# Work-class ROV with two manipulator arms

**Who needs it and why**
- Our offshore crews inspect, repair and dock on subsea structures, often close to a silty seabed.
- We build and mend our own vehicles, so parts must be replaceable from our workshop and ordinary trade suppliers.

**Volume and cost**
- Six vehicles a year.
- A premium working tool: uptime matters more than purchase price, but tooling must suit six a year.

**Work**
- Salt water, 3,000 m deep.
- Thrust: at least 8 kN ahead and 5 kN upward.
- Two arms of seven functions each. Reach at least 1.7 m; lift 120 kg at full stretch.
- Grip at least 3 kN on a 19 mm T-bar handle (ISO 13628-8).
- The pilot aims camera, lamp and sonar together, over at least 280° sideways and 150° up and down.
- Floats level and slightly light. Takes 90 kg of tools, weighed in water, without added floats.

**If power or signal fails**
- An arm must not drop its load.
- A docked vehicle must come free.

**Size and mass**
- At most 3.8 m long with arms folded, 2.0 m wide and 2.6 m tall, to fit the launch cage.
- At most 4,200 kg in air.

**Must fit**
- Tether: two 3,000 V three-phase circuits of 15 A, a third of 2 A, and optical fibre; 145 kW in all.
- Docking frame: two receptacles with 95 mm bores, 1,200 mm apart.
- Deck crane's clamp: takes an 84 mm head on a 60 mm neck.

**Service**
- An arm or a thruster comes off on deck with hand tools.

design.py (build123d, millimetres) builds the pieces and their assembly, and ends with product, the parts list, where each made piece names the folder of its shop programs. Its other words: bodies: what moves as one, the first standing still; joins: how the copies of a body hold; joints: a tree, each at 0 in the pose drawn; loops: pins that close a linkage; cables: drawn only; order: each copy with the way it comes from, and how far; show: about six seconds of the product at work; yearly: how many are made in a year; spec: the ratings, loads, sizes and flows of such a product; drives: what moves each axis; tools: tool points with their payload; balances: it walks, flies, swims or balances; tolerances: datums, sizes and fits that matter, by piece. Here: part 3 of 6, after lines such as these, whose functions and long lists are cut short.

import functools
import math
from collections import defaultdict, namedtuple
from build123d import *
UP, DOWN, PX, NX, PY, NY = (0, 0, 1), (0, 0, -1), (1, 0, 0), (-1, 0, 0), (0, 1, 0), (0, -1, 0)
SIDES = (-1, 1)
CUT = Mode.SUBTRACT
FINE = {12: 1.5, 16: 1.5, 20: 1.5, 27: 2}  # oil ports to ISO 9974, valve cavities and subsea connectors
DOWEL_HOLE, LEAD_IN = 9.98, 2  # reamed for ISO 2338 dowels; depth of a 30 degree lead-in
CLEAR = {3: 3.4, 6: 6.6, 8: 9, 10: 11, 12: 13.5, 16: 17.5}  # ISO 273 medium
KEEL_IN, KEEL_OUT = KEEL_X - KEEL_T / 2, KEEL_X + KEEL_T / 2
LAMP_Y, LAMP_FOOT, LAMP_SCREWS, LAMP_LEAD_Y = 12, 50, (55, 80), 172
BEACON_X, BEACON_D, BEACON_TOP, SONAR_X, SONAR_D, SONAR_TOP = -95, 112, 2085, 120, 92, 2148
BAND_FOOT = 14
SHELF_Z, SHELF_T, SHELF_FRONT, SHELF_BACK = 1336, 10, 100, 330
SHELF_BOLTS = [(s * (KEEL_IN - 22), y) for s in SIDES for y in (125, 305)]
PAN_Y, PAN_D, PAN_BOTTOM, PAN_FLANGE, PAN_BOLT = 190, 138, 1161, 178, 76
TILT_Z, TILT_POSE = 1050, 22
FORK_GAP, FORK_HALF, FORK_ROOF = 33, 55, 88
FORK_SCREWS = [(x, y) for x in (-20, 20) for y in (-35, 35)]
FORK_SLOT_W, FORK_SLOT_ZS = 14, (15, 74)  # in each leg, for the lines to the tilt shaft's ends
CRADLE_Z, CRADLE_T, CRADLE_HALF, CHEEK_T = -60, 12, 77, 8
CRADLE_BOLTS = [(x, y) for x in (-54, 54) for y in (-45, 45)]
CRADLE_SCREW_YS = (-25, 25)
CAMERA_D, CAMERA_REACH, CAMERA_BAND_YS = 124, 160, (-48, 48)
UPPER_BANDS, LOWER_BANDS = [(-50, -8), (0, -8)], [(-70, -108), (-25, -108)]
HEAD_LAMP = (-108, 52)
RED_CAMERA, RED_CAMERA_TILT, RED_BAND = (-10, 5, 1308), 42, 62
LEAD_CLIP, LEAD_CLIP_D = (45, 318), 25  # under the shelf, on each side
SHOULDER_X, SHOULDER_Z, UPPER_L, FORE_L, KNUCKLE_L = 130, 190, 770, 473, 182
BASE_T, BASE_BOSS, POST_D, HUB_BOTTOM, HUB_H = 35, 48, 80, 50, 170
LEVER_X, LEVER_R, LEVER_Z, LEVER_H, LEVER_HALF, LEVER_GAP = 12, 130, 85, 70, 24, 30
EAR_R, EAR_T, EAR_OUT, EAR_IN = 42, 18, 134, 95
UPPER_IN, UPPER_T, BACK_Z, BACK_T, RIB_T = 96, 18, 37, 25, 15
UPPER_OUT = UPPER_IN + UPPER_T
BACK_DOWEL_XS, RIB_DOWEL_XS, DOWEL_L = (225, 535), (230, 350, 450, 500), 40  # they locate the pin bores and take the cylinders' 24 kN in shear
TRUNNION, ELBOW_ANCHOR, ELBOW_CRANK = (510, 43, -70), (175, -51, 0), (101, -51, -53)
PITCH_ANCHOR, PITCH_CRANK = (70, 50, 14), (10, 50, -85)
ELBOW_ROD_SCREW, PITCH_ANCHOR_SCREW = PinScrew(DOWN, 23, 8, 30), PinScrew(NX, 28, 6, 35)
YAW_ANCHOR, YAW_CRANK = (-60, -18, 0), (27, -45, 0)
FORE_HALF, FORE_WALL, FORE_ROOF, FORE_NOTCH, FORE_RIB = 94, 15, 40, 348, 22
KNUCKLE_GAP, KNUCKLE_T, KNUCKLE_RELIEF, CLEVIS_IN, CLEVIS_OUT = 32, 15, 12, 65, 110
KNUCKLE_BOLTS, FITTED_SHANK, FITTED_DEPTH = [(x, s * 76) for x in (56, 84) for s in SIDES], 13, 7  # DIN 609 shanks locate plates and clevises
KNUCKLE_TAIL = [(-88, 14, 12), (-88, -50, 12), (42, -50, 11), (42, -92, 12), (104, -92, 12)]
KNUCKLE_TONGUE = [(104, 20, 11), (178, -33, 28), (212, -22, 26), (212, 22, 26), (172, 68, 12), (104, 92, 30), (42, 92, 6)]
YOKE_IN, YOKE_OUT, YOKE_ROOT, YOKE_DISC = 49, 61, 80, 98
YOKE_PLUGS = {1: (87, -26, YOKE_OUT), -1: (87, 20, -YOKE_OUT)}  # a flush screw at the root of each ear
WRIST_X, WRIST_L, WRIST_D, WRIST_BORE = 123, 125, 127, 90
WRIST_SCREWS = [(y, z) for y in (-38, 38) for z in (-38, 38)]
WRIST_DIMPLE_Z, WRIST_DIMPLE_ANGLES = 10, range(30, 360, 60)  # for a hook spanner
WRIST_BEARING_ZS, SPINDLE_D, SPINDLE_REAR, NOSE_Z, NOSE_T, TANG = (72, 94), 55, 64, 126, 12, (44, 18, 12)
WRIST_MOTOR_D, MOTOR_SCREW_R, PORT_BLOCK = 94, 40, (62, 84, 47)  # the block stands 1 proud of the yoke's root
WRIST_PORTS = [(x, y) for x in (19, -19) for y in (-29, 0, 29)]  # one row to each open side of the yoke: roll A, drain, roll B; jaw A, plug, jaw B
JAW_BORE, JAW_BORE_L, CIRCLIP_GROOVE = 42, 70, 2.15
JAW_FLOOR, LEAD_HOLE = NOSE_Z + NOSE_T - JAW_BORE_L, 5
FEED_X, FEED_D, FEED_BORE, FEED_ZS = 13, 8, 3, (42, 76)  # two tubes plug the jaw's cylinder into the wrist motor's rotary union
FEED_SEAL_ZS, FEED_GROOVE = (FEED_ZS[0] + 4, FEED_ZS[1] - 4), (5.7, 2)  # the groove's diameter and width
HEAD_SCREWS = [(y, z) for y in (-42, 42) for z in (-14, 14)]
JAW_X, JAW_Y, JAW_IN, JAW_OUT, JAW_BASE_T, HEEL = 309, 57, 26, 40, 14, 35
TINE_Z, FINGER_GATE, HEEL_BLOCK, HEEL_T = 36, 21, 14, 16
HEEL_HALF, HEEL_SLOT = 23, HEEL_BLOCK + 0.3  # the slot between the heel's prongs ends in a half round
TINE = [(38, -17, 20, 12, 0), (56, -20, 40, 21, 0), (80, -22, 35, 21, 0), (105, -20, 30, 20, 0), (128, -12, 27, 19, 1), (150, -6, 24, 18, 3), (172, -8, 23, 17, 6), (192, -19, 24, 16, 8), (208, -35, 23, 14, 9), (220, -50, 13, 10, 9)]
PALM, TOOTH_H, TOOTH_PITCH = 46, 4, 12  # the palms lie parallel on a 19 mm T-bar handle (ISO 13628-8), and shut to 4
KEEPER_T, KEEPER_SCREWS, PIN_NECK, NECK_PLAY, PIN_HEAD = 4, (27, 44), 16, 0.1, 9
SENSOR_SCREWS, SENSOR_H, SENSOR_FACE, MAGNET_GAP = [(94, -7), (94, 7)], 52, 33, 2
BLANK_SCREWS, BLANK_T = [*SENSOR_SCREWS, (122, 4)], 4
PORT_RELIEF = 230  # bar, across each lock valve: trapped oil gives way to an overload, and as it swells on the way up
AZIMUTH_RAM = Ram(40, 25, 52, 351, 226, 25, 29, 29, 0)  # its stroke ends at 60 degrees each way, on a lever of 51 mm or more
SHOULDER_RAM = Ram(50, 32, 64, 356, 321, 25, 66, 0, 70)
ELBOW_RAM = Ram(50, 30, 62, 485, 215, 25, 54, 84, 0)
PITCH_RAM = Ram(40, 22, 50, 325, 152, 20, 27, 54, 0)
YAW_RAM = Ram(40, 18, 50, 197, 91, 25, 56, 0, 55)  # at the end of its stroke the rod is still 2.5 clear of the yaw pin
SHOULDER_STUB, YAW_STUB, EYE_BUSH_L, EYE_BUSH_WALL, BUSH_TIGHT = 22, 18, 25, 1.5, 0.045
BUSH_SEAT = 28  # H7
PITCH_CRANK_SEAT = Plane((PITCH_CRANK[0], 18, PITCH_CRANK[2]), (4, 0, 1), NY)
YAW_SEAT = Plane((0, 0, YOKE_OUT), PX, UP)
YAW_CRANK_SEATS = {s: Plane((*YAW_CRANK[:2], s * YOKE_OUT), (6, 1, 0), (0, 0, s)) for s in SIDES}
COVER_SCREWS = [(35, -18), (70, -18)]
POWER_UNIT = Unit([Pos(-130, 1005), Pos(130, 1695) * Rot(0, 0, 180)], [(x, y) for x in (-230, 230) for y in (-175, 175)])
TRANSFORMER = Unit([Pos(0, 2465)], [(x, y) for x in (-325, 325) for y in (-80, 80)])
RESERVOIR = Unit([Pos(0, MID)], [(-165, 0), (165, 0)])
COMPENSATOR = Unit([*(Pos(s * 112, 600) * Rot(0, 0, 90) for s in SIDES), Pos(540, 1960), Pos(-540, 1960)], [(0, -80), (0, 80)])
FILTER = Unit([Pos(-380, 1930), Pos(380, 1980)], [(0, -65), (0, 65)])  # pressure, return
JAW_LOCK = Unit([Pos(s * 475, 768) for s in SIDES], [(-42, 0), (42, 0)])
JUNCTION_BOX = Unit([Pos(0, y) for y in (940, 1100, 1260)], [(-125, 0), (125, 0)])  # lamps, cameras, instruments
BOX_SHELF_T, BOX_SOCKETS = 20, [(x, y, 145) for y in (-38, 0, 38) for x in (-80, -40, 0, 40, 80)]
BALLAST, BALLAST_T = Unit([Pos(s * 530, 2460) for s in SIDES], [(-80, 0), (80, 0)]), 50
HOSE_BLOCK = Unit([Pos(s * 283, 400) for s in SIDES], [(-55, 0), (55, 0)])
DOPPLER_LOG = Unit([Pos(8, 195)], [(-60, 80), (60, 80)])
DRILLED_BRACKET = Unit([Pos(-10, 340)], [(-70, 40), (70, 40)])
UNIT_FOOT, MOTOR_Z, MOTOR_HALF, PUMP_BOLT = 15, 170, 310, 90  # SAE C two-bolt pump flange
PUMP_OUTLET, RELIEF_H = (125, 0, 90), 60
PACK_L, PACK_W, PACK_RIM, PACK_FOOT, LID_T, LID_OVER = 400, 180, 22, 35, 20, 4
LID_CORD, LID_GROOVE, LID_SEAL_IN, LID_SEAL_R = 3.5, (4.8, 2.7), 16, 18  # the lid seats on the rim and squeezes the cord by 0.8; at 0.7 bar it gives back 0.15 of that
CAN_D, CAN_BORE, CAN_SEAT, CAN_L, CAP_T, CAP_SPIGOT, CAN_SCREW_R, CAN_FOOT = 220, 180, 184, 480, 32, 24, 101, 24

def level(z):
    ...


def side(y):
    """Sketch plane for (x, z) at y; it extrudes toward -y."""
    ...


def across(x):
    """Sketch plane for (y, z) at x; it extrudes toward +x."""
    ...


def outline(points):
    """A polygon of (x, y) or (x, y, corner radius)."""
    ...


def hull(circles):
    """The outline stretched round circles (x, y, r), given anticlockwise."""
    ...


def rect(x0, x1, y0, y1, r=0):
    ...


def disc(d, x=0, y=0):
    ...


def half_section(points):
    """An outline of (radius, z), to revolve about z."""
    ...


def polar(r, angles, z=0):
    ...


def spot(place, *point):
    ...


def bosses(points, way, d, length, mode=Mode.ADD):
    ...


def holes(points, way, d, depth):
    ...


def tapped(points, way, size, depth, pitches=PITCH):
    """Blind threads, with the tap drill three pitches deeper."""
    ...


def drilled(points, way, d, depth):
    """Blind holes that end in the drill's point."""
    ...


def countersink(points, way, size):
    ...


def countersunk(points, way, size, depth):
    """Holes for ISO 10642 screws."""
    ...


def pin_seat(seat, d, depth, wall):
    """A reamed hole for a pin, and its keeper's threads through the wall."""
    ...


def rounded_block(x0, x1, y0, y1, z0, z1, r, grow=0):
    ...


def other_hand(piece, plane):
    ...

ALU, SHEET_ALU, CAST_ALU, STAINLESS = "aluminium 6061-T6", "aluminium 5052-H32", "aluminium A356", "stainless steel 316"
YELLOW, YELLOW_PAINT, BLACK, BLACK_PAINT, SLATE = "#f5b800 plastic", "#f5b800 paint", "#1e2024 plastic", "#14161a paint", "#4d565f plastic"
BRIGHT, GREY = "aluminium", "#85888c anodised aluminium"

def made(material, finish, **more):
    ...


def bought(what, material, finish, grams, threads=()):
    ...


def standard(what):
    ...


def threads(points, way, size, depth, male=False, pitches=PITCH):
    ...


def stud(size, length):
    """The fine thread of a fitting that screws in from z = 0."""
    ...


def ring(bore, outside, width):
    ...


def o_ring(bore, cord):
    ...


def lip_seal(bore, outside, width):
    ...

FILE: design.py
@made(ALU, GREY)
def make_right_knuckle_bottom():
    under, low, back = -KNUCKLE_GAP - KNUCKLE_T, PITCH_CRANK[2] - 21, PITCH_CRANK[0] - 21
    plan = outline(KNUCKLE_TAIL + KNUCKLE_TONGUE + [(42, 78, 7), (back, 78), (back, 64), (18, 64, 7), (18, 36, 7), (back, 36), (back, 14, 7)])
    with BuildPart() as plate:
        extrude(level(under) * plan, KNUCKLE_T)
        extrude(level(under) * (plan & outline([(back, 18), (42, 18, 11), (42, -100), (104, -100), (104, 100), (back, 100)])).face(), KNUCKLE_RELIEF, dir=DOWN)  # from the lugs to the bolts
        extrude(side(78) * outline([(back, under), (back, low, 21), (34, low, 21), (34, under)]), 14)
        extrude(side(36) * outline([(back, under), (back, low, 21), (80, low, 30), (80, under)]), 18)
        pin_seat(PITCH_CRANK_SEAT, 20, 60, 18)
        holes([(KNUCKLE_L, 0, under)], UP, BUSH_SEAT, KNUCKLE_T)
        holes([(*YAW_ANCHOR[:2], under)], UP, 20, KNUCKLE_T)
        holes([(x, y, -KNUCKLE_GAP) for x, y in KNUCKLE_BOLTS], DOWN, FITTED_SHANK, KNUCKLE_T + KNUCKLE_RELIEF)
    return plate.part


@made(ALU, GREY)
def make_left_knuckle_bottom():
    return other_hand(make_right_knuckle_bottom(), Plane.XZ)


@bought("drop-shaped zinc anode, 90 x 52, two holes at 35", "zinc", "zinc", 190)
def make_arm_anode():
    with BuildPart() as anode:
        extrude(hull([(14, 0, 9), (70, 0, 26)]), 8)
        fillet(anode.edges().group_by(Axis.Z)[-1], 4)
        holes([(x, 0, 0) for x, _ in COVER_SCREWS], UP, CLEAR[6], 8)
        holes([(x, 0, 4) for x, _ in COVER_SCREWS], UP, 13, 4)
    return anode.part


def port_block(play):
    x, y = (size / 2 - play for size in PORT_BLOCK[:2])
    return rect(-x, x, -y, y, 20 - play)


@made(ALU, GREY)
def make_wrist_yoke():
    with BuildPart() as yoke:
        extrude(hull([(0, 0, 34), (*YAW_CRANK[:2], 24), (YOKE_ROOT - 6, -48, 0), (YOKE_ROOT - 6, 48, 0)]), YOKE_OUT, both=True)
        extrude(rect(YOKE_ROOT - 6, YOKE_DISC, -48, 48), YOKE_OUT, both=True)
        extrude(rect(-50, YOKE_ROOT, -80, 80), YOKE_IN, both=True, mode=CUT)
        extrude(across(YOKE_DISC) * disc(WRIST_D), WRIST_X - YOKE_DISC)
        extrude(across(WRIST_X) * disc(WRIST_MOTOR_D - 0.1), 3)  # pilot
        pin_seat(YAW_SEAT, 25, 2 * YOKE_OUT, YOKE_OUT - YOKE_IN)
        for s in SIDES:
            pin_seat(YAW_CRANK_SEATS[s], YAW_RAM.pin, YOKE_OUT - YOKE_IN, YOKE_OUT - YOKE_IN)
        for s, mouth in YOKE_PLUGS.items():
            tapped([mouth], (0, 0, -s), 6, 12)
            countersink([mouth], (0, 0, -s), 6)
        holes([(YOKE_ROOT, y, z) for y, z in WRIST_SCREWS], PX, CLEAR[8], 50)
        holes([(YOKE_ROOT, s * MOTOR_SCREW_R, 0) for s in SIDES], PX, CLEAR[6], 50)
        extrude(across(YOKE_ROOT) * port_block(0), 50, mode=CUT)  # keys the motor, whose couplings stand between the ears, open to a spanner from both sides
    return yoke.part


@made(ALU, GREY)
def make_wrist_housing():
    r, bore, (rear, front) = WRIST_D / 2, (WRIST_BORE - 0.02) / 2, WRIST_BEARING_ZS  # 7011 seats N7
    room = WRIST_MOTOR_D / 2
    with BuildPart() as housing:
        revolve(half_section([(room + 1, 0), (r - 1, 0), (r, 1), (r, WRIST_L - 1), (r - 1, WRIST_L), (bore + 1, WRIST_L), (bore, WRIST_L - 1), (bore, front), (bore - 4, front), (bore - 4, rear + 18), (bore, rear + 18),
                              (bore, SPINDLE_REAR + 4), (room, SPINDLE_REAR), (room, 2)]))
        tapped([(x, y, 0) for x, y in WRIST_SCREWS], UP, 8, 20)
        for x, y, z in polar(r, WRIST_DIMPLE_ANGLES, WRIST_DIMPLE_Z):
            drilled([(x, y, z)], (-x, -y, 0), 4, 3)
    return housing.part


def tang(play=0, end_play=0):
    """The spindle's drive tang, whose flanks fit and whose ends stand clear; with no play, the rotor's slot."""
    return rect(end_play - TANG[0] / 2, TANG[0] / 2 - end_play, play - TANG[1] / 2, TANG[1] / 2 - play, 3)


@made(STAINLESS, "stainless steel")
def make_wrist_spindle():
    r, (rear, front), top = (SPINDLE_D + 0.01) / 2, WRIST_BEARING_ZS, NOSE_Z + NOSE_T  # 7011 seats k5
    with BuildPart() as spindle:
        revolve(half_section([(0, SPINDLE_REAR), (r - 1, SPINDLE_REAR), (r, SPINDLE_REAR + 1), (r, rear - CIRCLIP_GROOVE), (26, rear - CIRCLIP_GROOVE), (26, rear), (r, rear), (r, front + 18), (31.5, front + 18), (32.5, front + 19),
                              (32.5, NOSE_Z), (WRIST_D / 2 - 0.5, NOSE_Z), (WRIST_D / 2, NOSE_Z + 0.5), (WRIST_D / 2, top - 2), (WRIST_D / 2 - 2, top), (JAW_BORE / 2 + 1, top), (JAW_BORE / 2, top - 2), (0, top - 2)]))  # groove to DIN 471
        holes([(0, 0, top)], DOWN, JAW_BORE, JAW_BORE_L)
        extrude(level(SPINDLE_REAR) * tang(0.05, 0.3), -TANG[2])
        holes([(s * FEED_X, 0, JAW_FLOOR) for s in SIDES], DOWN, FEED_D + 0.5, JAW_FLOOR)
        holes([(0, 0, JAW_FLOOR)], DOWN, LEAD_HOLE, JAW_FLOOR)
        holes([(x, y, top) for x, y in HEAD_SCREWS], DOWN, 8, NOSE_T)
    return spindle.part


@made(STAINLESS, "stainless steel")
def make_feed_tube():
    """Takes one of the jaw's two feeds through the spindle, sealed in a socket at each end; the pair clocks the cylinder."""
    r, (z0, z1), (floor, width) = FEED_D / 2 - 0.02, FEED_ZS, FEED_GROOVE
    with BuildPart() as tube:
        revolve(half_section([(FEED_BORE / 2, z0), (r - 0.5, z0), (r, z0 + 0.5), (r, z1 - 0.5), (r - 0.5, z1), (FEED_BORE / 2, z1)]))
        for z in FEED_SEAL_ZS:
            revolve(Plane.XZ * rect(floor / 2, FEED_D, z - width / 2, z + width / 2), mode=CUT)
    return tube.part


@bought("O-ring 5.5 x 1.5, NBR 90", "rubber NBR", "black rubber", 0.05)
def make_feed_seal():
    return o_ring(5.35, 1.5)


WRIST_MOTOR = "manipulator wrist cartridge: gerotor motor 80 cc, 205 N m at 207 bar, with two-way rotary union ending in 8 H8 sockets, slip ring and RS485 angle encoder"
WRIST_MOTOR_SCREWS, WRIST_MOTOR_PORTS = [(s * MOTOR_SCREW_R, 0, 3) for s in SIDES], [(x, y, 3 - PORT_BLOCK[2]) for x, y in WRIST_PORTS]
WRIST_PLUG = WRIST_MOTOR_PORTS.pop(4)


@bought(WRIST_MOTOR, "steel", "blackened steel", 3300, threads(WRIST_MOTOR_SCREWS, UP, 6, 16) + threads(WRIST_MOTOR_PORTS, UP, 12, 16, pitches=FINE) + threads([WRIST_PLUG], UP, 16, 20, pitches=FINE))
def make_wrist_motor():
    r, front = WRIST_MOTOR_D / 2 - 0.1, SPINDLE_REAR - 1
    with BuildPart() as motor:
        revolve(half_section([(0, 3), (r, 3), (r, 5), (r - 1.9, 5), (r - 1.9, 8.4), (r, 8.4), (r, 11), (r - 1, 13), (r - 1, front), (30, front), (30, 10), (0, 10)]))
        extrude(level(3) * port_block(0.05), -PORT_BLOCK[2])
        holes(WRIST_MOTOR_SCREWS, UP, 6, 16)
        holes(WRIST_MOTOR_PORTS, UP, 12, 16)
        holes([WRIST_PLUG], UP, 16, 20)
    return motor.part


@bought(WRIST_MOTOR, "steel", "steel", 1000)
def make_wrist_rotor():
    with BuildPart() as rotor:
        extrude(level(10.1) * disc(59.9), SPINDLE_REAR - 11)
        extrude(level(SPINDLE_REAR) * tang(), -TANG[2] - 0.5, mode=CUT)
        holes([(s * FEED_X, 0, FEED_ZS[0]) for s in SIDES], UP, FEED_D, SPINDLE_REAR)  # the union's two outlets
    return rotor.part


WRIST_BEARING = "angular contact ball bearing 7011 B, 55 x 90 x 18"  # back to back, their pressure centres lie 83 apart


@bought(WRIST_BEARING, "bearing steel 100Cr6", "steel", 150)
def make_wrist_bearing_inner_ring():
    return ring(SPINDLE_D, 67, 18)


@bought(WRIST_BEARING, "bearing steel 100Cr6", "steel", 240)
def make_wrist_bearing_outer_ring():
    return ring(67.1, WRIST_BORE, 18)


@bought("rotary shaft seal 65 x 90 x 10, short-lip pressure type, 5 bar, nbr", "rubber NBR", "black rubber", 25)
def make_wrist_seal():
    """Bears the back pressure of the wrist's case drain."""
    return lip_seal(65, WRIST_BORE, 10)


@bought("O-ring 89 x 2.5, NBR 70", "rubber NBR", "black rubber", 1.8)
def make_wrist_motor_seal():
    return o_ring(89.5, 2.5)


@bought("O-ring 38 x 2, NBR 70", "rubber NBR", "black rubber", 0.5)
def make_jaw_cylinder_seal():
    return o_ring(38.4, 2)

@bought("shaft circlip DIN 471 55 x 2, groove 52 x 2.15, A4", STAINLESS, "stainless steel", 11)
def make_spindle_circlip():
    with BuildPart() as clip:
        add(ring(52, 62, 2))
        extrude(rect(0, 40, -3, 3), 2, mode=CUT)
    return clip.part


JAW_RAM = "hydraulic cartridge cylinder 36/16 x 22, 207 bar, with two 8 H8 oil sockets in its base and RS485 position sensor"
JAW_BASE = WRIST_X + NOSE_Z + NOSE_T - JAW_X


@bought(JAW_RAM, STAINLESS, "stainless steel", 380)
def make_jaw_cylinder():
    with BuildPart() as barrel:
        extrude(across(JAW_BASE) * disc(JAW_BORE - 0.05), -JAW_BORE_L)
        revolve(rect(JAW_BASE - 9.7, JAW_BASE - 7, 19.4, 22), Axis.X, mode=CUT)
        holes([(JAW_BASE, 0, 0)], NX, 16.05, 20)
        holes([(JAW_BASE - 20, 0, 0)], NX, 36, 40)
        holes([(JAW_BASE - JAW_BORE_L, s * FEED_X, 0) for s in SIDES], PX, FEED_D, FEED_ZS[1] - JAW_FLOOR + 0.5)
    return barrel.part


@bought(JAW_RAM, STAINLESS, "chrome", 270, threads([(10, 0, 0)], PX, 12, 19, male=True))
def make_jaw_piston():
    with BuildPart() as piston:
        extrude(across(JAW_BASE - 56) * disc(35.95), 18)
        extrude(across(-14) * disc(16), JAW_BASE - 30)
        extrude(across(-14) * disc(12), 43)
        extrude(across(29) * hexagon(6), -6, mode=CUT)  # holds the rod while its nut is tightened
    return piston.part


@made(STAINLESS, "stainless steel")
def make_jaw_crosshead():
    with BuildPart() as crosshead:
        extrude(rect(-14, 12, -31, 31, 5), 20, both=True)
        extrude([level(-9) * rect(-20, 20, s * 9, s * 40) for s in SIDES], 18, mode=CUT)
        holes([(-14, 0, 0)], PX, 12.2, 26)
        holes([(0, s * (JAW_Y - HEEL), 20) for s in SIDES], DOWN, DOWEL_HOLE, DOWEL_L)
    return crosshead.part


@made("phosphor bronze", "phosphor bronze")
def make_heel_block():
    """Turns on the crosshead's pin and slides in the finger's slot: 8 kN gives 50 and 36 MPa."""
    with BuildPart() as block:
        Box(HEEL_BLOCK, HEEL_BLOCK, HEEL_T)
        holes([(0, 0, HEEL_T / 2)], DOWN, 10.1, HEEL_T)
    return block.part


@standard("ISO2338 10x40")
def make_dowel():
    with BuildPart() as pin:
        extrude(disc(10), DOWEL_L)
        chamfer(pin.edges().filter_by(GeomType.CIRCLE), 0.5)
    return pin.part


@made(ALU, BRIGHT)
def make_jaw_head():
    """Origin between the fingers' pivots."""
    lobe = [(JAW_BASE, 52), (JAW_BASE + JAW_BASE_T, 52, 11), (-20, JAW_Y + 27, 24), (27, JAW_Y + 27, 27)]
    with BuildPart() as head:
        extrude(outline(lobe + [(p[0], -p[1], *p[2:]) for p in reversed(lobe)]), JAW_OUT, both=True)
        extrude(rect(JAW_BASE + JAW_BASE_T, 40, -100, 100), JAW_IN, both=True, mode=CUT)
        holes([(0, s * JAW_Y, JAW_OUT) for s in SIDES], DOWN, 20, 2 * JAW_OUT)
        holes([(3, s * 17, JAW_OUT) for s in SIDES], DOWN, 15, 2 * JAW_OUT)
        holes([(-22, s * 28, JAW_OUT) for s in SIDES], DOWN, 9, 2 * JAW_OUT)
        holes([(JAW_BASE, y, z) for y, z in HEAD_SCREWS], PX, CLEAR[8], JAW_BASE_T)
        holes([(JAW_BASE, 0, 0)], PX, 17, JAW_BASE_T)
    return head.part


@made(STAINLESS, "stainless steel")
def make_finger():
    """A hub with a slotted heel, a toothed palm and two curved tines; origin on its pivot."""
    teeth = [(100, -30), (86, -30), (86, TOOTH_H - PALM)]  # the palm lies back where the grip would fall to 3 kN
    teeth += [(100 - TOOTH_PITCH / 2 * k, -PALM + TOOTH_H * (1 - k % 2)) for k in range(3, 9)]
    with BuildPart() as finger:
        extrude(hull([(0, 0, 24), (58, -19, 14)]), JAW_IN - 0.5, both=True)
        fillet(finger.edges().filter_by(Plane.XY), 3)
        extrude(outline([(36, -6, 4), (100, -13, 5), *teeth, (36, -30, 4)]), TINE_Z, both=True)
        holes([(115, 0, 0)], NY, 56, 60)  # the fork's round crotch
        for s in SIDES:
            loft([across(x) * Pos(y, s * TINE_Z + lean) * rect(-h / 2, h / 2, -w / 2, w / 2, 0.42 * w) for x, y, h, w, lean in TINE])
        extrude(outline([(-HEEL_HALF, 0), (-HEEL_HALF, -HEEL - 3), (-14, -HEEL - 10), (HEEL_HALF, -HEEL - 10, 4), (HEEL_HALF, 0)]), HEEL_T / 2, both=True)
        extrude(hull([(0, y, HEEL_SLOT / 2) for y in (-60, HEEL_BLOCK / 2 - HEEL)]), HEEL_T / 2, both=True, mode=CUT)
        extrude(rect(-20, 20, FINGER_GATE, 30), JAW_IN, both=True, mode=CUT)  # the gate is ground flat
        holes([(0, 0, JAW_IN)], DOWN, 20, 2 * JAW_IN)
    return finger.part


@made("phosphor bronze", "phosphor bronze")
def make_finger_pin():
    with BuildPart() as pin:
        extrude(disc(19.94), JAW_OUT, both=True)
        chamfer(pin.edges().filter_by(GeomType.CIRCLE), 0.8)
        for s in SIDES:
            tapped([(0, 0, s * JAW_OUT)], (0, 0, -s), 12, 20)
    return pin.part


@bought("large washer ISO 7093 M12, 13 x 37 x 3, A4", STAINLESS, "stainless steel", 22)
def make_finger_washer():
    return ring(13, 37, 3)


# Pins and propeller shafts are of strain-hardened 316 bar (ASTM A276 condition S, yield 515 MPa)

def pin_blank(d, grip):
    """0.06 under its holes; z = 0 is the face that the keeper lies on."""
    with BuildPart() as pin:
        extrude(level(-grip) * disc(d - 0.06), grip + PIN_HEAD)
        chamfer(pin.edges().filter_by(GeomType.CIRCLE), 1)
    return pin.part


def pivot_pin(d, grip, far_end=False):
    """Two flats hold it in its keeper, so that it turns with that link. Its thread takes a puller, or a sensor's magnet."""
    with BuildPart() as pin:
        add(pin_blank(d, grip))
        extrude([level(-NECK_PLAY) * rect(-d, d, s * (PIN_NECK - NECK_PLAY) / 2, s * d) for s in SIDES], KEEPER_T + 2 * NECK_PLAY, mode=CUT)
        tapped([(0, 0, PIN_HEAD)], DOWN, 8, 20)
        if far_end:
            tapped([(0, 0, -grip)], UP, 8, 20)
    return pin.part


def cross_tapped_pin(d, far_end, screw):
    """Goes in through one wall of the forearm, as far as far_end beyond its middle. The thread lies in the rib, where the pin is not bent."""
    with BuildPart() as pin:
        extrude(level(-far_end) * disc(d - 0.06), far_end + FORE_HALF - 0.5)
        chamfer(pin.edges().filter_by(GeomType.CIRCLE), 1)
        holes([(0, d / 2, 0)], NY, screw.size, d)
        tapped([(0, 0, FORE_HALF - 0.5)], DOWN, 8, 20)  # for a puller, which also turns the pin to its screw
    return pin.part


@made(STAINLESS, "stainless steel")
def make_azimuth_pin():
    return pivot_pin(25, LEVER_H)


@made(STAINLESS, "stainless steel")
def make_shoulder_pin():
    return pivot_pin(25, EAR_OUT - EAR_IN + EAR_T)


@made(STAINLESS, "stainless steel")
def make_cylinder_pin():
    return pivot_pin(25, UPPER_OUT + RIB_T / 2)


@made(STAINLESS, "stainless steel")
def make_elbow_pin():
    return pivot_pin(25, 2 * UPPER_OUT, far_end=True)


@made(STAINLESS, "stainless steel")
def make_pitch_pin():
    return pivot_pin(25, CLEVIS_OUT - CLEVIS_IN)


@made(STAINLESS, "stainless steel")
def make_yaw_pin():
    """One plain pin through both ears and both bushes: the stalled cylinder and the hand's tilting moment bend it with 150 MPa."""
    return pivot_pin(25, 2 * YOKE_OUT, far_end=True)


@made(STAINLESS, "stainless steel")
def make_pitch_rod_pin():
    return pivot_pin(20, 60)


@made(STAINLESS, "stainless steel")
def make_yaw_rod_pin():
    with BuildPart() as pin:
        add(pivot_pin(YAW_RAM.pin, 2 * YOKE_OUT))
        holes([(0, 0, -2 * YOKE_OUT)], UP, 18, 6)
    return pin.part


@made(STAINLESS, "stainless steel")
def make_elbow_rod_pin():
    return cross_tapped_pin(25, FORE_HALF - 0.5, ELBOW_ROD_SCREW)


@made(STAINLESS, "stainless steel")
def make_pitch_anchor_pin():
    """It ends in the rib, so that the hoses pass on the other side."""
    return cross_tapped_pin(20, FORE_RIB, PITCH_ANCHOR_SCREW)


@made(STAINLESS, "stainless steel")
def make_pin_keeper():
    with BuildPart() as keeper:
        extrude(hull([(0, 0, 17), (KEEPER_SCREWS[1], 0, 9)]), KEEPER_T)
        extrude(hull([(-30, 0, PIN_NECK / 2), (10, 0, PIN_NECK / 2)]), KEEPER_T, mode=CUT)
        holes([(x, 0, 0) for x in KEEPER_SCREWS], UP, CLEAR[6], KEEPER_T)
    return keeper.part


def flanged_bush(bore, outside, length, flange, t):
    with BuildPart() as bush:
        revolve(half_section([(bore / 2, t - length), (outside / 2 - 0.5, t - length), (outside / 2, t - length + 1), (outside / 2, 0), (flange / 2, 0), (flange / 2, t), (bore / 2, t)]))
    return bush.part


LINED = "PTFE-lined on bronze, ISO 3547, 140 MPa in slow swing"


@bought(f"flanged plain bush 25 x 28 x 16.5, flange 35, {LINED}", "phosphor bronze", "bronze", 23)
def make_pivot_bush():
    return flanged_bush(25, BUSH_SEAT + BUSH_TIGHT, 16.5, 35, 1.5)


@bought(f"flanged plain bush 80 x 85 x 50, flange 100, {LINED}", "phosphor bronze", "bronze", 300)
def make_azimuth_bush():
    """Its flange is shut in between the hub and the base or cap."""
    return flanged_bush(POST_D, POST_D + 5.06, 50, POST_D + 20, 2)


@bought(f"plain bush 25 x 28 x 25, {LINED}", "phosphor bronze", "bronze", 27)
def make_large_eye_bush():
    return ring(25, 25 + 2 * EYE_BUSH_WALL + BUSH_TIGHT, EYE_BUSH_L)


@bought(f"plain bush 20 x 23 x 25, {LINED}", "phosphor bronze", "bronze", 22)
def make_small_eye_bush():
    return ring(20, 20 + 2 * EYE_BUSH_WALL + BUSH_TIGHT, EYE_BUSH_L)


@bought(f"plain bush 22 x 25 x 15, {LINED}", "phosphor bronze", "bronze", 15)
def make_shoulder_trunnion_bush():
    return ring(SHOULDER_STUB, 25 + BUSH_TIGHT, RIB_T)


@bought(f"plain bush 18 x 20 x 15, {LINED}", "phosphor bronze", "bronze", 8)
def make_yaw_trunnion_bush():
    return ring(YAW_STUB, 20 + BUSH_TIGHT, KNUCKLE_T)


@bought("subsea absolute magnetic angle encoder in a drop-shaped housing, 14 bit, RS485 in and out, 24 V 30 mA", "aluminium", BRIGHT, 330)
def make_position_sensor():
    with BuildPart() as sensor:
        extrude(level(SENSOR_H) * hull([(0, 0, 27), (90, 0, 14)]), -12)
        extrude(level(SENSOR_FACE) * disc(64), 13)
        extrude(rect(84, 104, -14, 14, 4), SENSOR_H)
        holes([(x, y, 0) for x, y in SENSOR_SCREWS], UP, CLEAR[6], SENSOR_H)
    return sensor.part


def magnet_entry(length, grams):
    return bought(f"screw-in encoder magnet M8 x {length}, diametrically magnetised, sealed in A4, with thread-locking patch", STAINLESS, "stainless steel", grams, threads([(0, 0, 0)], DOWN, 8, length, male=True))


@magnet_entry(20, 7)
def make_short_magnet():
    """Set to the encoder's gap in the end of a pin, where its patch locks it."""
    return make_set_screw(8, 20)


@magnet_entry(40, 15)
def make_long_magnet():
    return make_set_screw(8, 40)


@made("acetal (POM)", BLACK)
def make_sensor_blank():
    """Covers the yaw sensor's seat on the arm that has none."""
    with BuildPart() as blank:
        extrude(hull([(x, y, 8) for x, y in reversed(BLANK_SCREWS)]), BLANK_T)
        holes([(x, y, 0) for x, y in BLANK_SCREWS], UP, CLEAR[6], BLANK_T)
    return blank.part


ROD_GUARD_SCREWS = [(0, s * 11, -24) for s in SIDES]
ROD_GUARD_FOOT, ROD_GUARD_NECK = 11, -15  # the foot lies low and its inner edge is cut back, to pass over the deck's edge as the arm swings


@made("HDPE", "#2b2f36 plastic")
def make_rod_guard():
    """Rides on the shoulder rod's eye and covers the rod."""
    plan = [(-400, -32, 8), (-80, -32, 9), (-50, ROD_GUARD_NECK, 9), (-14, ROD_GUARD_NECK, 9), (-4, -32, 6), (13, -32, 8), (13, 32, 8), (-400, 32, 8)]
    land, pocket_edges = -24 - ROD_GUARD_FOOT, [ROD_GUARD_NECK + 7] + [-25] * 6
    with BuildPart() as guard:
        extrude(level(-24) * outline(plan), -25)
        extrude(level(-24) * rect(-410, -40, -40, 40), -12, mode=CUT)  # the barrel passes here
        extrude(level(land) * outline([(-48, -36), (20, -36), (20, 36), (-12, 36)]), -14, mode=CUT)
        extrude([Pos(-59 - 52 * k, 0, -49) * outline([(x + y / 5, y, 9) for x, y in ((-21, edge), (21, edge), (21, 25), (-21, 25))]) for k, edge in enumerate(pocket_edges)], 4, mode=CUT)
        countersunk([(x, y, land) for x, y, _ in ROD_GUARD_SCREWS], UP, 8, ROD_GUARD_FOOT)
    return guard.part


def ram_name(ram):
    return f"subsea hydraulic cylinder {ram.bore}/{ram.rod} x {ram.stroke}, {'trunnion' if ram.tail else 'eye'} mount, 207 bar, with lock valves, {PORT_RELIEF} bar port reliefs" + " and RS485 position sensor" * (ram is AZIMUTH_RAM)


def ram_floor(ram):
    return 12 - ram.tail if ram.tail else 42


def ram_barrel(ram, stub=0, stubs=()):
    """Pivot along y at the origin, rod toward +x. stubs: (side, shoulder, end) of each trunnion."""
    floor, room = ram_floor(ram), ram.stroke + 25
    with BuildPart() as barrel:
        extrude(across(floor - 8) * disc(ram.tube), room + 33)
        if ram.tail:
            extrude(across(-ram.tail) * rect(-ram.tube / 2 - 1, ram.tube / 2 + 1, -ram.tube / 2 - 1, ram.tube / 2 + 1, 12), ram.tail + 22)
        else:
            extrude(side(0) * hull([(0, 0, 22), (floor - 8, -16, 0), (floor - 8, 16, 0)]), ram.butt / 2, both=True)
            holes([(0, ram.butt / 2, 0)], NY, ram.pin + 2 * EYE_BUSH_WALL, ram.butt)
        for s, shoulder, end in stubs:
            bosses([(0, 0, 0)], (0, s, 0), 36, shoulder)
            bosses([(0, 0, 0)], (0, s, 0), stub - 0.06, end)
        holes([(floor, 0, 0)], PX, ram.bore, room)
        holes([(floor, 0, 0)], PX, ram.rod + 0.06, room + 25)
    return barrel.part


def ram_rod(ram):
    """Eye at the origin, piston toward -x."""
    length = ram.closed - ram_floor(ram)
    with BuildPart() as rod:
        extrude(across(0) * disc(ram.rod), -length)
        extrude(across(-length) * disc(ram.bore - 0.06), 25)
        extrude(side(0) * disc(ram.pin + 18), ram.eye / 2, both=True)
        if ram is SHOULDER_RAM:
            extrude(rect(-14, 14, -25, 25), -24)
            holes(ROD_GUARD_SCREWS, UP, 8, 11.5)
        holes([(0, ram.eye / 2, 0)], NY, ram.pin + 2 * EYE_BUSH_WALL, ram.eye)
    return rod.part


@bought(ram_name(AZIMUTH_RAM), "aluminium", GREY, 1100)
def make_azimuth_barrel():
    return ram_barrel(AZIMUTH_RAM)


@bought(ram_name(AZIMUTH_RAM), STAINLESS, "chrome", 1500)
def make_azimuth_rod():
    return ram_rod(AZIMUTH_RAM)


@bought(ram_name(SHOULDER_RAM), "aluminium", GREY, 2400)
def make_shoulder_barrel():
    y = TRUNNION[1]
    return ram_barrel(SHOULDER_RAM, SHOULDER_STUB, [(1, y - RIB_T / 2 - 0.3, y + RIB_T / 2), (-1, UPPER_IN - y - 0.3, UPPER_OUT - y + 4)])


@bought(ram_name(SHOULDER_RAM), STAINLESS, "chrome", 3200, threads(ROD_GUARD_SCREWS, UP, 8, 11.5))
def make_shoulder_rod():
    return ram_rod(SHOULDER_RAM)


@bought(ram_name(ELBOW_RAM), "aluminium", GREY, 1500)
def make_elbow_barrel():
    return ram_barrel(ELBOW_RAM)


@bought(ram_name(ELBOW_RAM), STAINLESS, "chrome", 2900)
def make_elbow_rod():
    return ram_rod(ELBOW_RAM)


@bought(ram_name(PITCH_RAM), "aluminium", "black anodised aluminium", 800)
def make_pitch_barrel():
    return ram_barrel(PITCH_RAM)


@bought(ram_name(PITCH_RAM), STAINLESS, "chrome", 1150)
def make_pitch_rod():
    return ram_rod(PITCH_RAM)


@bought(ram_name(YAW_RAM), "aluminium", "black anodised aluminium", 750)
def make_yaw_barrel():
    top = KNUCKLE_GAP + KNUCKLE_T
    with BuildPart() as barrel:
        add(ram_barrel(YAW_RAM, YAW_STUB, [(s, KNUCKLE_GAP - 0.3, top - 1) for s in SIDES]))
        bosses([(0, KNUCKLE_GAP, 0)], PY, PIN_NECK - 2 * NECK_PLAY, KNUCKLE_T + PIN_HEAD)  # a round neck and a head, for the keeper
        bosses([(0, top + KEEPER_T + NECK_PLAY, 0)], PY, YAW_STUB - 0.06, PIN_HEAD - KEEPER_T - NECK_PLAY)
    return barrel.part


@bought(ram_name(YAW_RAM), STAINLESS, "chrome", 1000)
def make_yaw_rod():
    return ram_rod(YAW_RAM)


# Sensor head, lamps and acoustic units

PAN_BOLTS = [(a * PAN_BOLT, b * PAN_BOLT) for a in SIDES for b in SIDES]
FORK_TOP = PAN_BOTTOM - 1 - TILT_Z
RED_PLACE = Pos(*RED_CAMERA) * Rot(RED_CAMERA_TILT, 0, 0) * Plane((0, 0, 0), NX, NY).location


@made(ALU, BRIGHT)
def make_shelf_channel():
    with BuildPart() as channel:
        extrude(side(0) * outline([(0, -30), (38, -30), (38, -24), (6, -24), (6, 24), (38, 24), (38, 30), (0, 30)]), (SHELF_BACK - SHELF_FRONT) / 2, both=True)
        holes([(KEEL_IN - x, y - (SHELF_FRONT + SHELF_BACK) / 2, -30) for x, y in SHELF_BOLTS if x > 0], UP, CLEAR[8], 6)
    return channel.part


@made(ALU, BRIGHT)
def make_head_shelf():
    with BuildPart() as shelf:
        extrude(rect(8 - KEEL_IN, KEEL_IN - 8, SHELF_FRONT, SHELF_BACK, 5), SHELF_T)
        holes([(x, y, 0) for x, y in SHELF_BOLTS] + [(x, PAN_Y + y, 0) for x, y in PAN_BOLTS] + [(s * LEAD_CLIP[0], LEAD_CLIP[1], 0) for s in SIDES], UP, 8, SHELF_T)
        holes([(0, PAN_Y + 20, 0)], UP, 60, SHELF_T)  # hoses
    return shelf.part


@made(ALU, BRIGHT)
def make_shelf_camera_bracket():
    screw = spot(RED_PLACE, 0, 0, -RED_BAND)
    top = SHELF_Z + SHELF_T
    with BuildPart() as bracket:
        extrude(across(0) * outline([(screw.Y - 22, top - 18, 6), (SHELF_FRONT - 4, top - 18), (SHELF_FRONT - 4, top), (170, top), (130, top + 75, 8), (95, top + 75, 8), (screw.Y - 22, top + 15, 6)]), -12)
        holes([(0, screw.Y, screw.Z)], NX, CLEAR[6], 12)
    return bracket.part


# 17 and 12 cc a radian: the flow controls' 0.3 L/min turns them at 17 and 25 degrees a second
PAN_ACTUATOR = "hydraulic vane rotary actuator, 330 deg, 60 N m at 35 bar, with reducing and cross-port relief valves, RS485 encoder and oil passages"
TILT_ACTUATOR = "hydraulic vane rotary actuator, 180 deg, 40 N m at 35 bar, foot mount, fed through the ends of its fixed shaft, with reducing and cross-port relief valves and RS485 encoder"
TILT_SCREWS = (-9, 9)


@bought(PAN_ACTUATOR, "aluminium", "#5d6066 anodised aluminium", 6500)
def make_pan_actuator():
    h = SHELF_Z - PAN_BOTTOM
    with BuildPart() as case:
        revolve(half_section([(50, 0), (PAN_D / 2, 0), (PAN_D / 2, h - 44), (PAN_D / 2 - 1, h - 43), (PAN_D / 2, h - 42), (PAN_D / 2, h), (0, h), (0, 120), (30, 120), (30, 20), (50, 20)]))
        extrude(level(h) * rect(-PAN_FLANGE / 2, PAN_FLANGE / 2, -PAN_FLANGE / 2, PAN_FLANGE / 2, 6), -30)
        holes([(x, y, h) for x, y in PAN_BOLTS], DOWN, CLEAR[8], 30)
    return case.part


@bought(PAN_ACTUATOR, STAINLESS, "stainless steel", 2500, threads([(x, y, -1) for x, y in FORK_SCREWS], UP, 8, 17))
def make_pan_rotor():
    with BuildPart() as rotor:
        revolve(half_section([(0, -1), (49.95, -1), (49.95, 19.9), (29.95, 19.9), (29.95, 119.9), (0, 119.9)]))
        holes([(x, y, -1) for x, y in FORK_SCREWS], UP, 8, 17)
    return rotor.part


@made(ALU, "#5d6066 anodised aluminium")
def make_tilt_fork():
    r = PAN_D / 2
    leg = [(26, -26, 26), (26, FORK_ROOF, 30), (r + 1, FORK_ROOF), (r + 1, FORK_TOP)]
    with BuildPart() as fork:
        extrude(level(FORK_TOP) * disc(PAN_D), -FORK_TOP - 26)
        extrude(across(0) * outline(leg + [(-y, *rest) for y, *rest in reversed(leg)]), r, both=True, mode=Mode.INTERSECT)
        extrude(level(FORK_ROOF) * rect(-FORK_GAP, FORK_GAP, -r, r), -120, mode=CUT)
        extrude([level(50) * rect(s * FORK_HALF, s * 80, -r, r) for s in SIDES], -80, mode=CUT)
        holes([(x, y, FORK_TOP) for x, y in FORK_SCREWS], DOWN, CLEAR[8], FORK_TOP - FORK_ROOF)
        holes([(0, 0, FORK_TOP)], DOWN, 22, FORK_TOP - FORK_ROOF)  # tilt oil
        extrude(across(0) * hull([(0, z, FORK_SLOT_W / 2) for z in FORK_SLOT_ZS]), r, both=True, mode=CUT)
        holes([(-FORK_HALF, y, 0) for y in TILT_SCREWS], PX, CLEAR[8], 2 * FORK_HALF)
    return fork.part


@bought(TILT_ACTUATOR, "aluminium", GREY, 1200)
def make_tilt_actuator():
    foot = CRADLE_Z + CRADLE_T
    with BuildPart() as case:
        extrude(level(foot) * rect(-64, 64, -56, 56, 8), 10)
        extrude(across(0) * disc(66), FORK_GAP - 1, both=True)
        extrude([across(x) * hull([(-52, foot + 10, 0), (52, foot + 10, 0), (0, 0, 38)]) for x in (-29, 9)], 20)
        holes([(-FORK_GAP, 0, 0)], PX, 36, 2 * FORK_GAP)
        holes([(x, y, foot) for x, y in CRADLE_BOLTS], UP, CLEAR[8], 10)
    return case.part


@bought(TILT_ACTUATOR, STAINLESS, "stainless steel", 480, [t for s in SIDES for t in threads([(s * FORK_GAP, y, 0) for y in TILT_SCREWS], (-s, 0, 0), 8, 17)])
def make_tilt_rotor():
    with BuildPart() as rotor:
        extrude(across(0) * disc(35.9), FORK_GAP, both=True)
        for s in SIDES:
            holes([(s * FORK_GAP, y, 0) for y in TILT_SCREWS], (-s, 0, 0), 8, 17)
    return rotor.part


@made(ALU, "black anodised aluminium")
def make_cradle_plate():
    with BuildPart() as plate:
        extrude(rect(-CRADLE_HALF, CRADLE_HALF, -62, 62, 3), CRADLE_T)
        holes([(x, y, 0) for x, y in CRADLE_BOLTS], UP, 8, CRADLE_T)
        countersunk([(0, y, CRADLE_T) for y in CAMERA_BAND_YS], DOWN, 6, CRADLE_T)
        for s in SIDES:
            tapped([(s * CRADLE_HALF, y, CRADLE_T / 2) for y in CRADLE_SCREW_YS], (-s, 0, 0), 6, 14)
    return plate.part


def cradle_cheek(shape, screws):
    with BuildPart() as cheek:
        extrude(across(0) * outline(shape), CHEEK_T / 2, both=True)
        holes([(-CHEEK_T / 2, y, z) for y, z in screws + LOWER_BANDS + [(y, CRADLE_Z + CRADLE_T / 2) for y in CRADLE_SCREW_YS]], PX, CLEAR[6], CHEEK_T)
    return cheek.part


@made(ALU, "black anodised aluminium")
def make_lamp_cheek():
    return cradle_cheek([(-85, -122, 8), (0, -122, 8), (42, -62, 8), (42, -40, 8), (-14, 68, 8), (-66, 68, 8), (-62, -60, 30)], [(HEAD_LAMP[0] + y, HEAD_LAMP[1]) for y in LAMP_SCREWS])


@made(ALU, "black anodised aluminium")
def make_sonar_cheek():
    return cradle_cheek([(-85, -122, 8), (0, -122, 8), (42, -62, 8), (42, 25, 8), (-66, 25, 8), (-62, -60, 30)], UPPER_BANDS)


CLIP_RING = (-22, -LEAD_CLIP_D / 2 - 3)  # from the clip's screw: forward, and down


@bought("rubber-lined P-clip DIN 3016, 25 x 20, M8, A4", STAINLESS, "stainless steel", 22)
def make_lead_clip():
    with BuildPart() as clip:
        extrude(across(0) * disc(LEAD_CLIP_D + 6, *CLIP_RING), 10, both=True)
        extrude(rect(-10, 10, CLIP_RING[0], 10), -2)
        holes([(-10, *CLIP_RING)], PX, LEAD_CLIP_D, 20)
        holes([(0, 0, 0)], DOWN, CLEAR[8], 2)
    return clip.part


@bought("cable tie 7.6 x 200, polyamide", "PA6", "white plastic", 2)
def make_cable_tie():
    with BuildPart() as tie:
        add(ring(LEAD_CLIP_D - 1, LEAD_CLIP_D + 2.6, 7.6))
        extrude(level(-2) * rect(LEAD_CLIP_D / 2, LEAD_CLIP_D / 2 + 9, -5, 5), 11.6)
    return tie.part


def band_clamp(d, foot=BAND_FOOT, size=6, width=14):
    """A worm-drive band round z, with a tapped saddle toward +x."""
    r = d / 2
    with BuildPart() as clamp:
        extrude(disc(d + 3), width / 2, both=True)
        extrude(rect(r - 6, r + foot, -width, width), width / 2, both=True)
        extrude(Rot(0, 0, 180) * rect(r, r + 9, -12, 12, 3), width / 2 - 1, both=True)
        holes([(0, 0, -width)], UP, d, 2 * width)
        holes([(r + foot, 0, 0)], NX, size, foot - 1.5)
    return clamp.part


def clamp_entry(d, grams, foot=BAND_FOOT, size=6):
    return bought(f"stainless band clamp {d} with tapped saddle M{size}", STAINLESS, "stainless steel", grams, threads([(d / 2 + foot, 0, 0)], NX, size, foot - 1.5))


@clamp_entry(62, 80)
def make_small_camera_clamp():
    return band_clamp(62)


@clamp_entry(78, 90)
def make_zoom_camera_clamp():
    return band_clamp(78)


@clamp_entry(SONAR_D, 100)
def make_sonar_clamp():
    return band_clamp(SONAR_D)


@clamp_entry(BEACON_D, 110)
def make_beacon_clamp():
    return band_clamp(BEACON_D)


@clamp_entry(CAMERA_D, 120)
def make_camera_clamp():
    return band_clamp(CAMERA_D)


@clamp_entry(CAN_D, 750, CAN_FOOT, 12)
def make_can_clamp():
    return band_clamp(CAN_D, CAN_FOOT, 12, 36)


def camera_housing(d, length):
    """It looks along +z from z = 0; its plug is behind."""
    r = d / 2
    with BuildPart() as housing:
        revolve(half_section([(0, -length - 22), (9, -length - 22), (9, -length), (r, -length, 5), (r, -8), (0, -8)]))
    return housing.part


def camera_bezel(d):
    r = d / 2
    with BuildPart() as bezel:
        revolve(half_section([(r - 16, -8), (r, -8), (r, 0, 2), (r - 6, 0), (r - 9, -4), (r - 16, -5)]))
    return bezel.part


def camera_window(d):
    with BuildPart() as window:
        extrude(level(-8) * disc(d - 32), 2.5)
    return window.part


ZOOM_CAMERA, LOW_LIGHT_CAMERA, SHELF_CAMERA = (f"subsea {kind} camera, 24 V 5 W, 3000 m" for kind in ("colour zoom", "low-light", "wide-angle"))


@bought(ZOOM_CAMERA, "aluminium", "#e6d412 paint", 1400)
def make_zoom_camera():
    return camera_housing(78, 205)


@bought(ZOOM_CAMERA, STAINLESS, "stainless steel", 130)
def make_zoom_camera_bezel():
    return camera_bezel(78)


@bought(ZOOM_CAMERA, "glass", BLACK, 10)
def make_zoom_camera_window():
    return camera_window(78)


@bought(LOW_LIGHT_CAMERA, "aluminium", "#e6d412 paint", 800)
def make_low_light_camera():
    return camera_housing(62, 165)


@bought(LOW_LIGHT_CAMERA, STAINLESS, "stainless steel", 100)
def make_low_light_camera_bezel():
    return camera_bezel(62)


@bought(LOW_LIGHT_CAMERA, "glass", BLACK, 4)
def make_low_light_camera_window():
    return camera_window(62)


@bought(SHELF_CAMERA, "aluminium", "#e0203c paint", 650)
def make_shelf_camera():
    return camera_housing(62, 135)


@bought(SHELF_CAMERA, STAINLESS, "stainless steel", 100)
def make_shelf_camera_bezel():
    return camera_bezel(62)


@bought(SHELF_CAMERA, "glass", BLACK, 4)
def make_shelf_camera_window():
    return camera_window(62)


MAIN_CAMERA = "subsea HD camera with dome port and hood, 24 V 12 W, 3000 m"
COLLAR_Z, HOOD_Z = -67, -45


@bought(MAIN_CAMERA, "aluminium", "#e6d412 paint", 3200)
def make_main_camera():
    with BuildPart() as camera:
        revolve(half_section([(0, -255), (10, -255), (10, -232), (CAMERA_D / 2, -232, 6), (CAMERA_D / 2, COLLAR_Z), (0, COLLAR_Z)]))
    return camera.part


@bought(MAIN_CAMERA, STAINLESS, "stainless steel", 400)
def make_main_camera_collar():
    with BuildPart() as collar:
        revolve(half_section([(54, COLLAR_Z), (64, COLLAR_Z, 1), (64, HOOD_Z), (54, HOOD_Z)]))
    return collar.part


@bought(MAIN_CAMERA, "acetal (POM)", BLACK, 260)
def make_main_camera_hood():
    with BuildPart() as hood:
        revolve(half_section([(0, HOOD_Z), (66, HOOD_Z), (66, 28), (61, 28), (61, -30), (0, -30)]))
        extrude([rect(-70, 70, s * 34, s * 70) for s in SIDES], 30, mode=CUT)
    return hood.part


@bought(MAIN_CAMERA, STAINLESS, "chrome", 600)
def make_main_camera_bezel():
    with BuildPart() as bezel:
        revolve(half_section([(43, -30), (61, -30), (61, -4), (56, -4), (51, -14), (47, -9), (43, -12)]))
    return bezel.part


@bought(MAIN_CAMERA, "glass", "#0c0d10 plastic", 250)
def make_main_camera_dome():
    with BuildPart() as dome:
        revolve(half_section([(0, -30), (43, -30), (43, 18, 42), (0, 18)]))
    return dome.part


IMAGING_SONAR = "multibeam imaging sonar, 900 kHz, 24 V 20 W, 3000 m"


@bought(IMAGING_SONAR, "aluminium", "#0f6b5c paint", 2600)
def make_imaging_sonar():
    with BuildPart() as sonar:
        revolve(half_section([(0, -150), (10, -150), (10, -128), (CAMERA_D / 2, -128, 8), (CAMERA_D / 2, 0, 3), (0, 0)]))
    return sonar.part


@bought(IMAGING_SONAR, "acetal (POM)", BLACK, 1600)
def make_imaging_sonar_head():
    with BuildPart() as head:
        extrude(across(0) * outline([(-52, 0), (52, 0), (52, 112), (-20, 112), (-52, 88)]), 52, both=True)
        fillet([e for e in head.edges() if e.center().Z > 1], 14)
        extrude(disc(CAMERA_D), 8)
        bosses([(s * 19, -55.5, 8) for s in SIDES], UP, 6, 3)  # the heads of the flange's screws
    return head.part


LAMP = "subsea LED lamp, 24 V 60 W, with side bracket, 3000 m"
LAMP_THREADS = [(LAMP_FOOT, 0, -z) for z in LAMP_SCREWS]


@bought(LAMP, "aluminium", "black anodised aluminium", 800, threads(LAMP_THREADS, NX, 6, 14))
def make_lamp():
    with BuildPart() as lamp:
        revolve(half_section([(0, -118), (8, -118), (8, -100), (32, -100, 4), (32, -78), (43, -78, 2), (43, -48, 2), (34, -48), (34, -30), (39, -28), (39, 0, 4), (29, 0), (25, -5), (0, -5)]))
        extrude(across(28) * rect(-15, 15, -90, -45, 4), LAMP_FOOT - 28)
        holes(LAMP_THREADS, NX, 6, 14)
    return lamp.part


@bought(LAMP, "acrylic", "#e9e6d8 plastic", 6)
def make_lamp_lens():
    with BuildPart() as lens:
        extrude(level(-5) * disc(49), 1.5)
        bosses(polar(17, range(0, 360, 40), -3.5), UP, 8, 2.5)
    return lens.part


@bought("acoustic positioning beacon, 24 V, with its own standby battery, 3000 m", "aluminium", "#c4182c paint", 6000)
def make_beacon():
    r = BEACON_D / 2
    with BuildPart() as beacon:
        revolve(half_section([(0, -400), (10, -400), (10, -380), (r, -380, 4), (r, -96), (r - 2, -94), (r, -92), (r, 0, 5), (0, 0)]))
    return beacon.part


SCANNING_SONAR = "scanning sonar, 675 kHz, 24 V 15 W, 3000 m"


@bought(SCANNING_SONAR, "aluminium", "#e6d412 paint", 3000)
def make_scanning_sonar():
    with BuildPart() as sonar:
        revolve(half_section([(0, -420), (10, -420), (10, -400), (SONAR_D / 2, -400, 4), (SONAR_D / 2, -180), (0, -180)]))
    return sonar.part


@bought(SCANNING_SONAR, "acetal (POM)", "#33363b plastic", 2200)
def make_scanning_sonar_head():
    with BuildPart() as head:
        revolve(half_section([(0, -180), (45, -180), (45, -125), (71, -125, 3), (71, -92), (67, -90), (67, 0, 34), (0, 0)]))
    return head.part


# Hydraulic and electric plant

def unit_foot(unit, x, y):
    """A bought unit's foot plate, with its bolt holes."""
    extrude(rect(-x, x, -y, y, 12), UNIT_FOOT)
    holes([(*bolt, 0) for bolt in unit.bolts], UP, CLEAR[12], UNIT_FOOT)


PUMP_BOLTS = [(MOTOR_HALF, s * PUMP_BOLT, MOTOR_Z) for s in SIDES]


@bought("oil-filled subsea induction motor, 3000 V, 63 kW (85 hp), 1780 rpm, with moisture and temperature sensor", "steel", BLACK_PAINT, 235000, threads(PUMP_BOLTS, NX, 16, 34))
def make_power_unit_motor():
    ribs = [p for z in range(-240, 240, 30) for p in ((142, z), (142, z + 15), (150, z + 15), (150, z + 30))]
    with BuildPart() as motor:
        revolve(Pos(0, 0, MOTOR_Z) * Rot(0, 90, 0) * half_section([(0, -MOTOR_HALF), (152, -MOTOR_HALF, 20), (152, -240), *ribs, (152, 240), (152, MOTOR_HALF), (0, MOTOR_HALF)]), Axis((0, 0, MOTOR_Z), PX))
        for s in SIDES:
            extrude(across(s * 245) * outline([(-195, 0), (195, 0), (195, UNIT_FOOT), (140, UNIT_FOOT), (100, 100), (-100, 100), (-140, UNIT_FOOT), (-195, UNIT_FOOT)]), 40, both=True)
        bosses([(-270, 0, MOTOR_Z)], UP, 56, 190)  # 3 kV connector
        holes([(*bolt, 0) for bolt in POWER_UNIT.bolts], UP, CLEAR[12], UNIT_FOOT)
        holes(PUMP_BOLTS, NX, 16, 34)
        holes([(MOTOR_HALF, 0, MOTOR_Z)], NX, 127, 13)
        extrude(across(MOTOR_HALF) * outline([(y, MOTOR_Z + z) for y, z, _ in polar(18, range(0, 360, 60))]), -60, mode=CUT)
    return motor.part


@bought("variable axial piston pump, 100 cc, 207 bar, SAE C flange", "cast iron", BLACK_PAINT, 48000, threads([PUMP_OUTLET], DOWN, 27, 20, pitches=FINE))
def make_pump():
    with BuildPart() as pump:
        extrude(across(0) * hull([(-PUMP_BOLT, 0, 20), (0, -1, 74), (PUMP_BOLT, 0, 20), (0, 1, 74)]), 22)
        extrude(across(22) * disc(140), 60)
        extrude(across(82) * rect(-74, 74, -90, 90, 30), 190)
        extrude(level(90) * rect(170, 260, -30, 30, 6), 45)  # pressure control
        extrude(across(0) * disc(126.9), -12)
        extrude(across(0) * outline([p[:2] for p in polar(17.9, range(0, 360, 60))]), -55)
        holes([(0, s * PUMP_BOLT, 0) for s in SIDES], PX, CLEAR[16], 22)
        holes([PUMP_OUTLET], DOWN, 27, 20)
    return pump.part


@bought("pump outlet block M27 x 2: check valve and 230 bar relief valve, 200 L/min", STAINLESS, "stainless steel", 1300, stud(27, 16))
def make_relief_valve():
    with BuildPart() as block:
        extrude(rect(-28, 28, -28, 28, 4), RELIEF_H)
        extrude(disc(27), -16)
    return block.part


@bought("oil-filled termination box for three separate 3000 V tether circuits, with 3000 V / 120 V 6 kVA transformer, fuses and tether strain relief", "aluminium", GREY, 150000)
def make_termination_box():
    with BuildPart() as box:
        unit_foot(TRANSFORMER, 345, 115)
        extrude(rect(-300, 300, -110, 110, 20), 380)
        extrude(level(380) * rect(-312, 312, -120, 120, 24), 20)
        revolve(half_section([(0, 400), (45, 400), (45, 430), (20, 560), (0, 560)]))
    return box.part

def oil_vessel(unit, d, h):
    r = d / 2
    with BuildPart() as vessel:
        unit_foot(unit, max(unit.bolts[1][0] + 18, r), max(unit.bolts[1][1] + 18, r))
        revolve(half_section([(0, 0), (r - 6, 0), (r - 6, h / 2 - 12), (r, h / 2 - 12), (r, h / 2 + 12), (r - 6, h / 2 + 12), (r - 6, h, 18), (12, h), (12, h + 25), (0, h + 25)]))
    return vessel.part


@bought("spring-loaded oil reservoir, 18 L, 0.4 bar, with level sensor, filled", "aluminium", "black anodised aluminium", 45000)
def make_reservoir():
    return oil_vessel(RESERVOIR, 290, 560)


@bought("spring compensator, 2.75 L, 0.4 bar, with level gauge, filled", "acetal (POM)", BLACK, 6500)
def make_compensator():
    return oil_vessel(COMPENSATOR, 130, 400)


@bought("hydraulic filter, 7 micron, 250 bar", STAINLESS, "stainless steel", 11000)
def make_oil_filter():
    return oil_vessel(FILTER, 100, 320)


JAW_LOCK_H = 40


@bought(f"double pilot-operated check valve with {PORT_RELIEF} bar port reliefs on a foot plate, 12 L/min, 250 bar", STAINLESS, "stainless steel", 900)
def make_jaw_lock_valve():
    with BuildPart() as valve:
        unit_foot(JAW_LOCK, 56, 18)
        extrude(rect(-26, 26, -18, 18, 3), JAW_LOCK_H)
    return valve.part


@bought("oil-filled junction box, 24 V 25 A, with keyed subsea sockets, each with its own fuse and RS485-controlled switch", "aluminium", GREY, 7000)
def make_junction_box():
    with BuildPart() as box:
        unit_foot(JUNCTION_BOX, 143, 65)
        extrude(rect(-105, 105, -62, 62, 12), 120)
        bosses(BOX_SOCKETS, DOWN, 24, 25)
    return box.part


@bought("steel trim weight 280 x 280 x 50, 30.5 kg, epoxy-coated", "mild steel S235", "dark grey paint", 30500)
def make_trim_weight():
    with BuildPart() as weight:
        extrude(rect(-140, 140, -140, 140, 20), BALLAST_T)
        holes([(*bolt, 0) for bolt in BALLAST.bolts], UP, CLEAR[12], BALLAST_T)
    return weight.part


DOPPLER = "Doppler velocity log with quartz depth sensor, 24 V 10 W, 3000 m"
LOG_FRONT, LOG_TOP, LOG_PORT_X = -65, 125, 80


@bought(DOPPLER, "aluminium", BLACK_PAINT, 5400)
def make_doppler_log():
    with BuildPart() as log:
        extrude(rect(-85, 85, -40, 98, 10), UNIT_FOOT)
        extrude(disc(110), 30)
        add(rounded_block(-96, 96, LOG_FRONT, 62, 28, LOG_TOP, 5))
        extrude(side(LOG_FRONT) * Pos(LOG_PORT_X, LOG_TOP - 17) * hexagon(17), 6)
        holes([(*bolt, 0) for bolt in DOPPLER_LOG.bolts], UP, CLEAR[12], UNIT_FOOT)
    return log.part


@bought(DOPPLER, "aluminium", "#1b5f80 anodised aluminium", 100)
def make_depth_port():
    with BuildPart() as port:
        extrude(level(LOG_TOP) * rect(LOG_PORT_X - 11, LOG_PORT_X + 11, LOG_FRONT + 5, 25, 3), 18)
        bosses([(LOG_PORT_X, y, LOG_TOP + 18) for y in (-40, 5)], UP, 10, 3)
    return port.part


BRACKET_T, BRACKET_H, BRACKET_FOOT, BRACKET_HALF, BRACKET_HOLE = 5, 156, 65, 115, 13
BRACKET_HOLES = [(37 * k - 92.5, 120) for k in range(6)]


@made(SHEET_ALU, GREY)
def make_drilled_bracket():
    t = BRACKET_T
    with BuildPart() as bracket:
        extrude(across(0) * outline([(0, 0, 3 * t), (BRACKET_FOOT, 0), (BRACKET_FOOT, t), (t, t, 2 * t), (t, BRACKET_H), (0, BRACKET_H)]), BRACKET_HALF, both=True)
        holes([(x, 0, z) for x, z in BRACKET_HOLES], PY, BRACKET_HOLE, t)
        holes([(*bolt, 0) for bolt in DRILLED_BRACKET.bolts], UP, CLEAR[12], t)
    return bracket.part


@made(ALU, BRIGHT)
def make_hose_block():
    """An arm's hoses pass through it on their way aft."""
    with BuildPart() as block:
        extrude(rect(-85, 85, -52, 52, 16), 50)
        holes([(*bolt, 0) for bolt in HOSE_BLOCK.bolts], UP, CLEAR[12], 50)
        extrude(level(50) * rect(-16, 16, -25, 70, 12), -32, mode=CUT)
    return block.part


def cavity_lands(pack):
    """(bore, height at which it ends) from a cavity's mouth down: it steps in under port B, port A and the return gallery, so that no seal crosses a port's edge."""
    (_, pressure), (_, back) = pack.galleries
    return list(zip(pack.steps, (pack.ports[1] - pack.bore / 2, pack.ports[-1] - pack.bore / 2, back - pack.gallery / 2, pressure)))


def lid_seal_line(grow=0):
    """The middle of the groove in a pack's rim, or a line beside it."""
    x, y = (size / 2 - LID_SEAL_IN + grow for size in (PACK_L, PACK_W))
    return rect(-x, x, -y, y, LID_SEAL_R + grow)
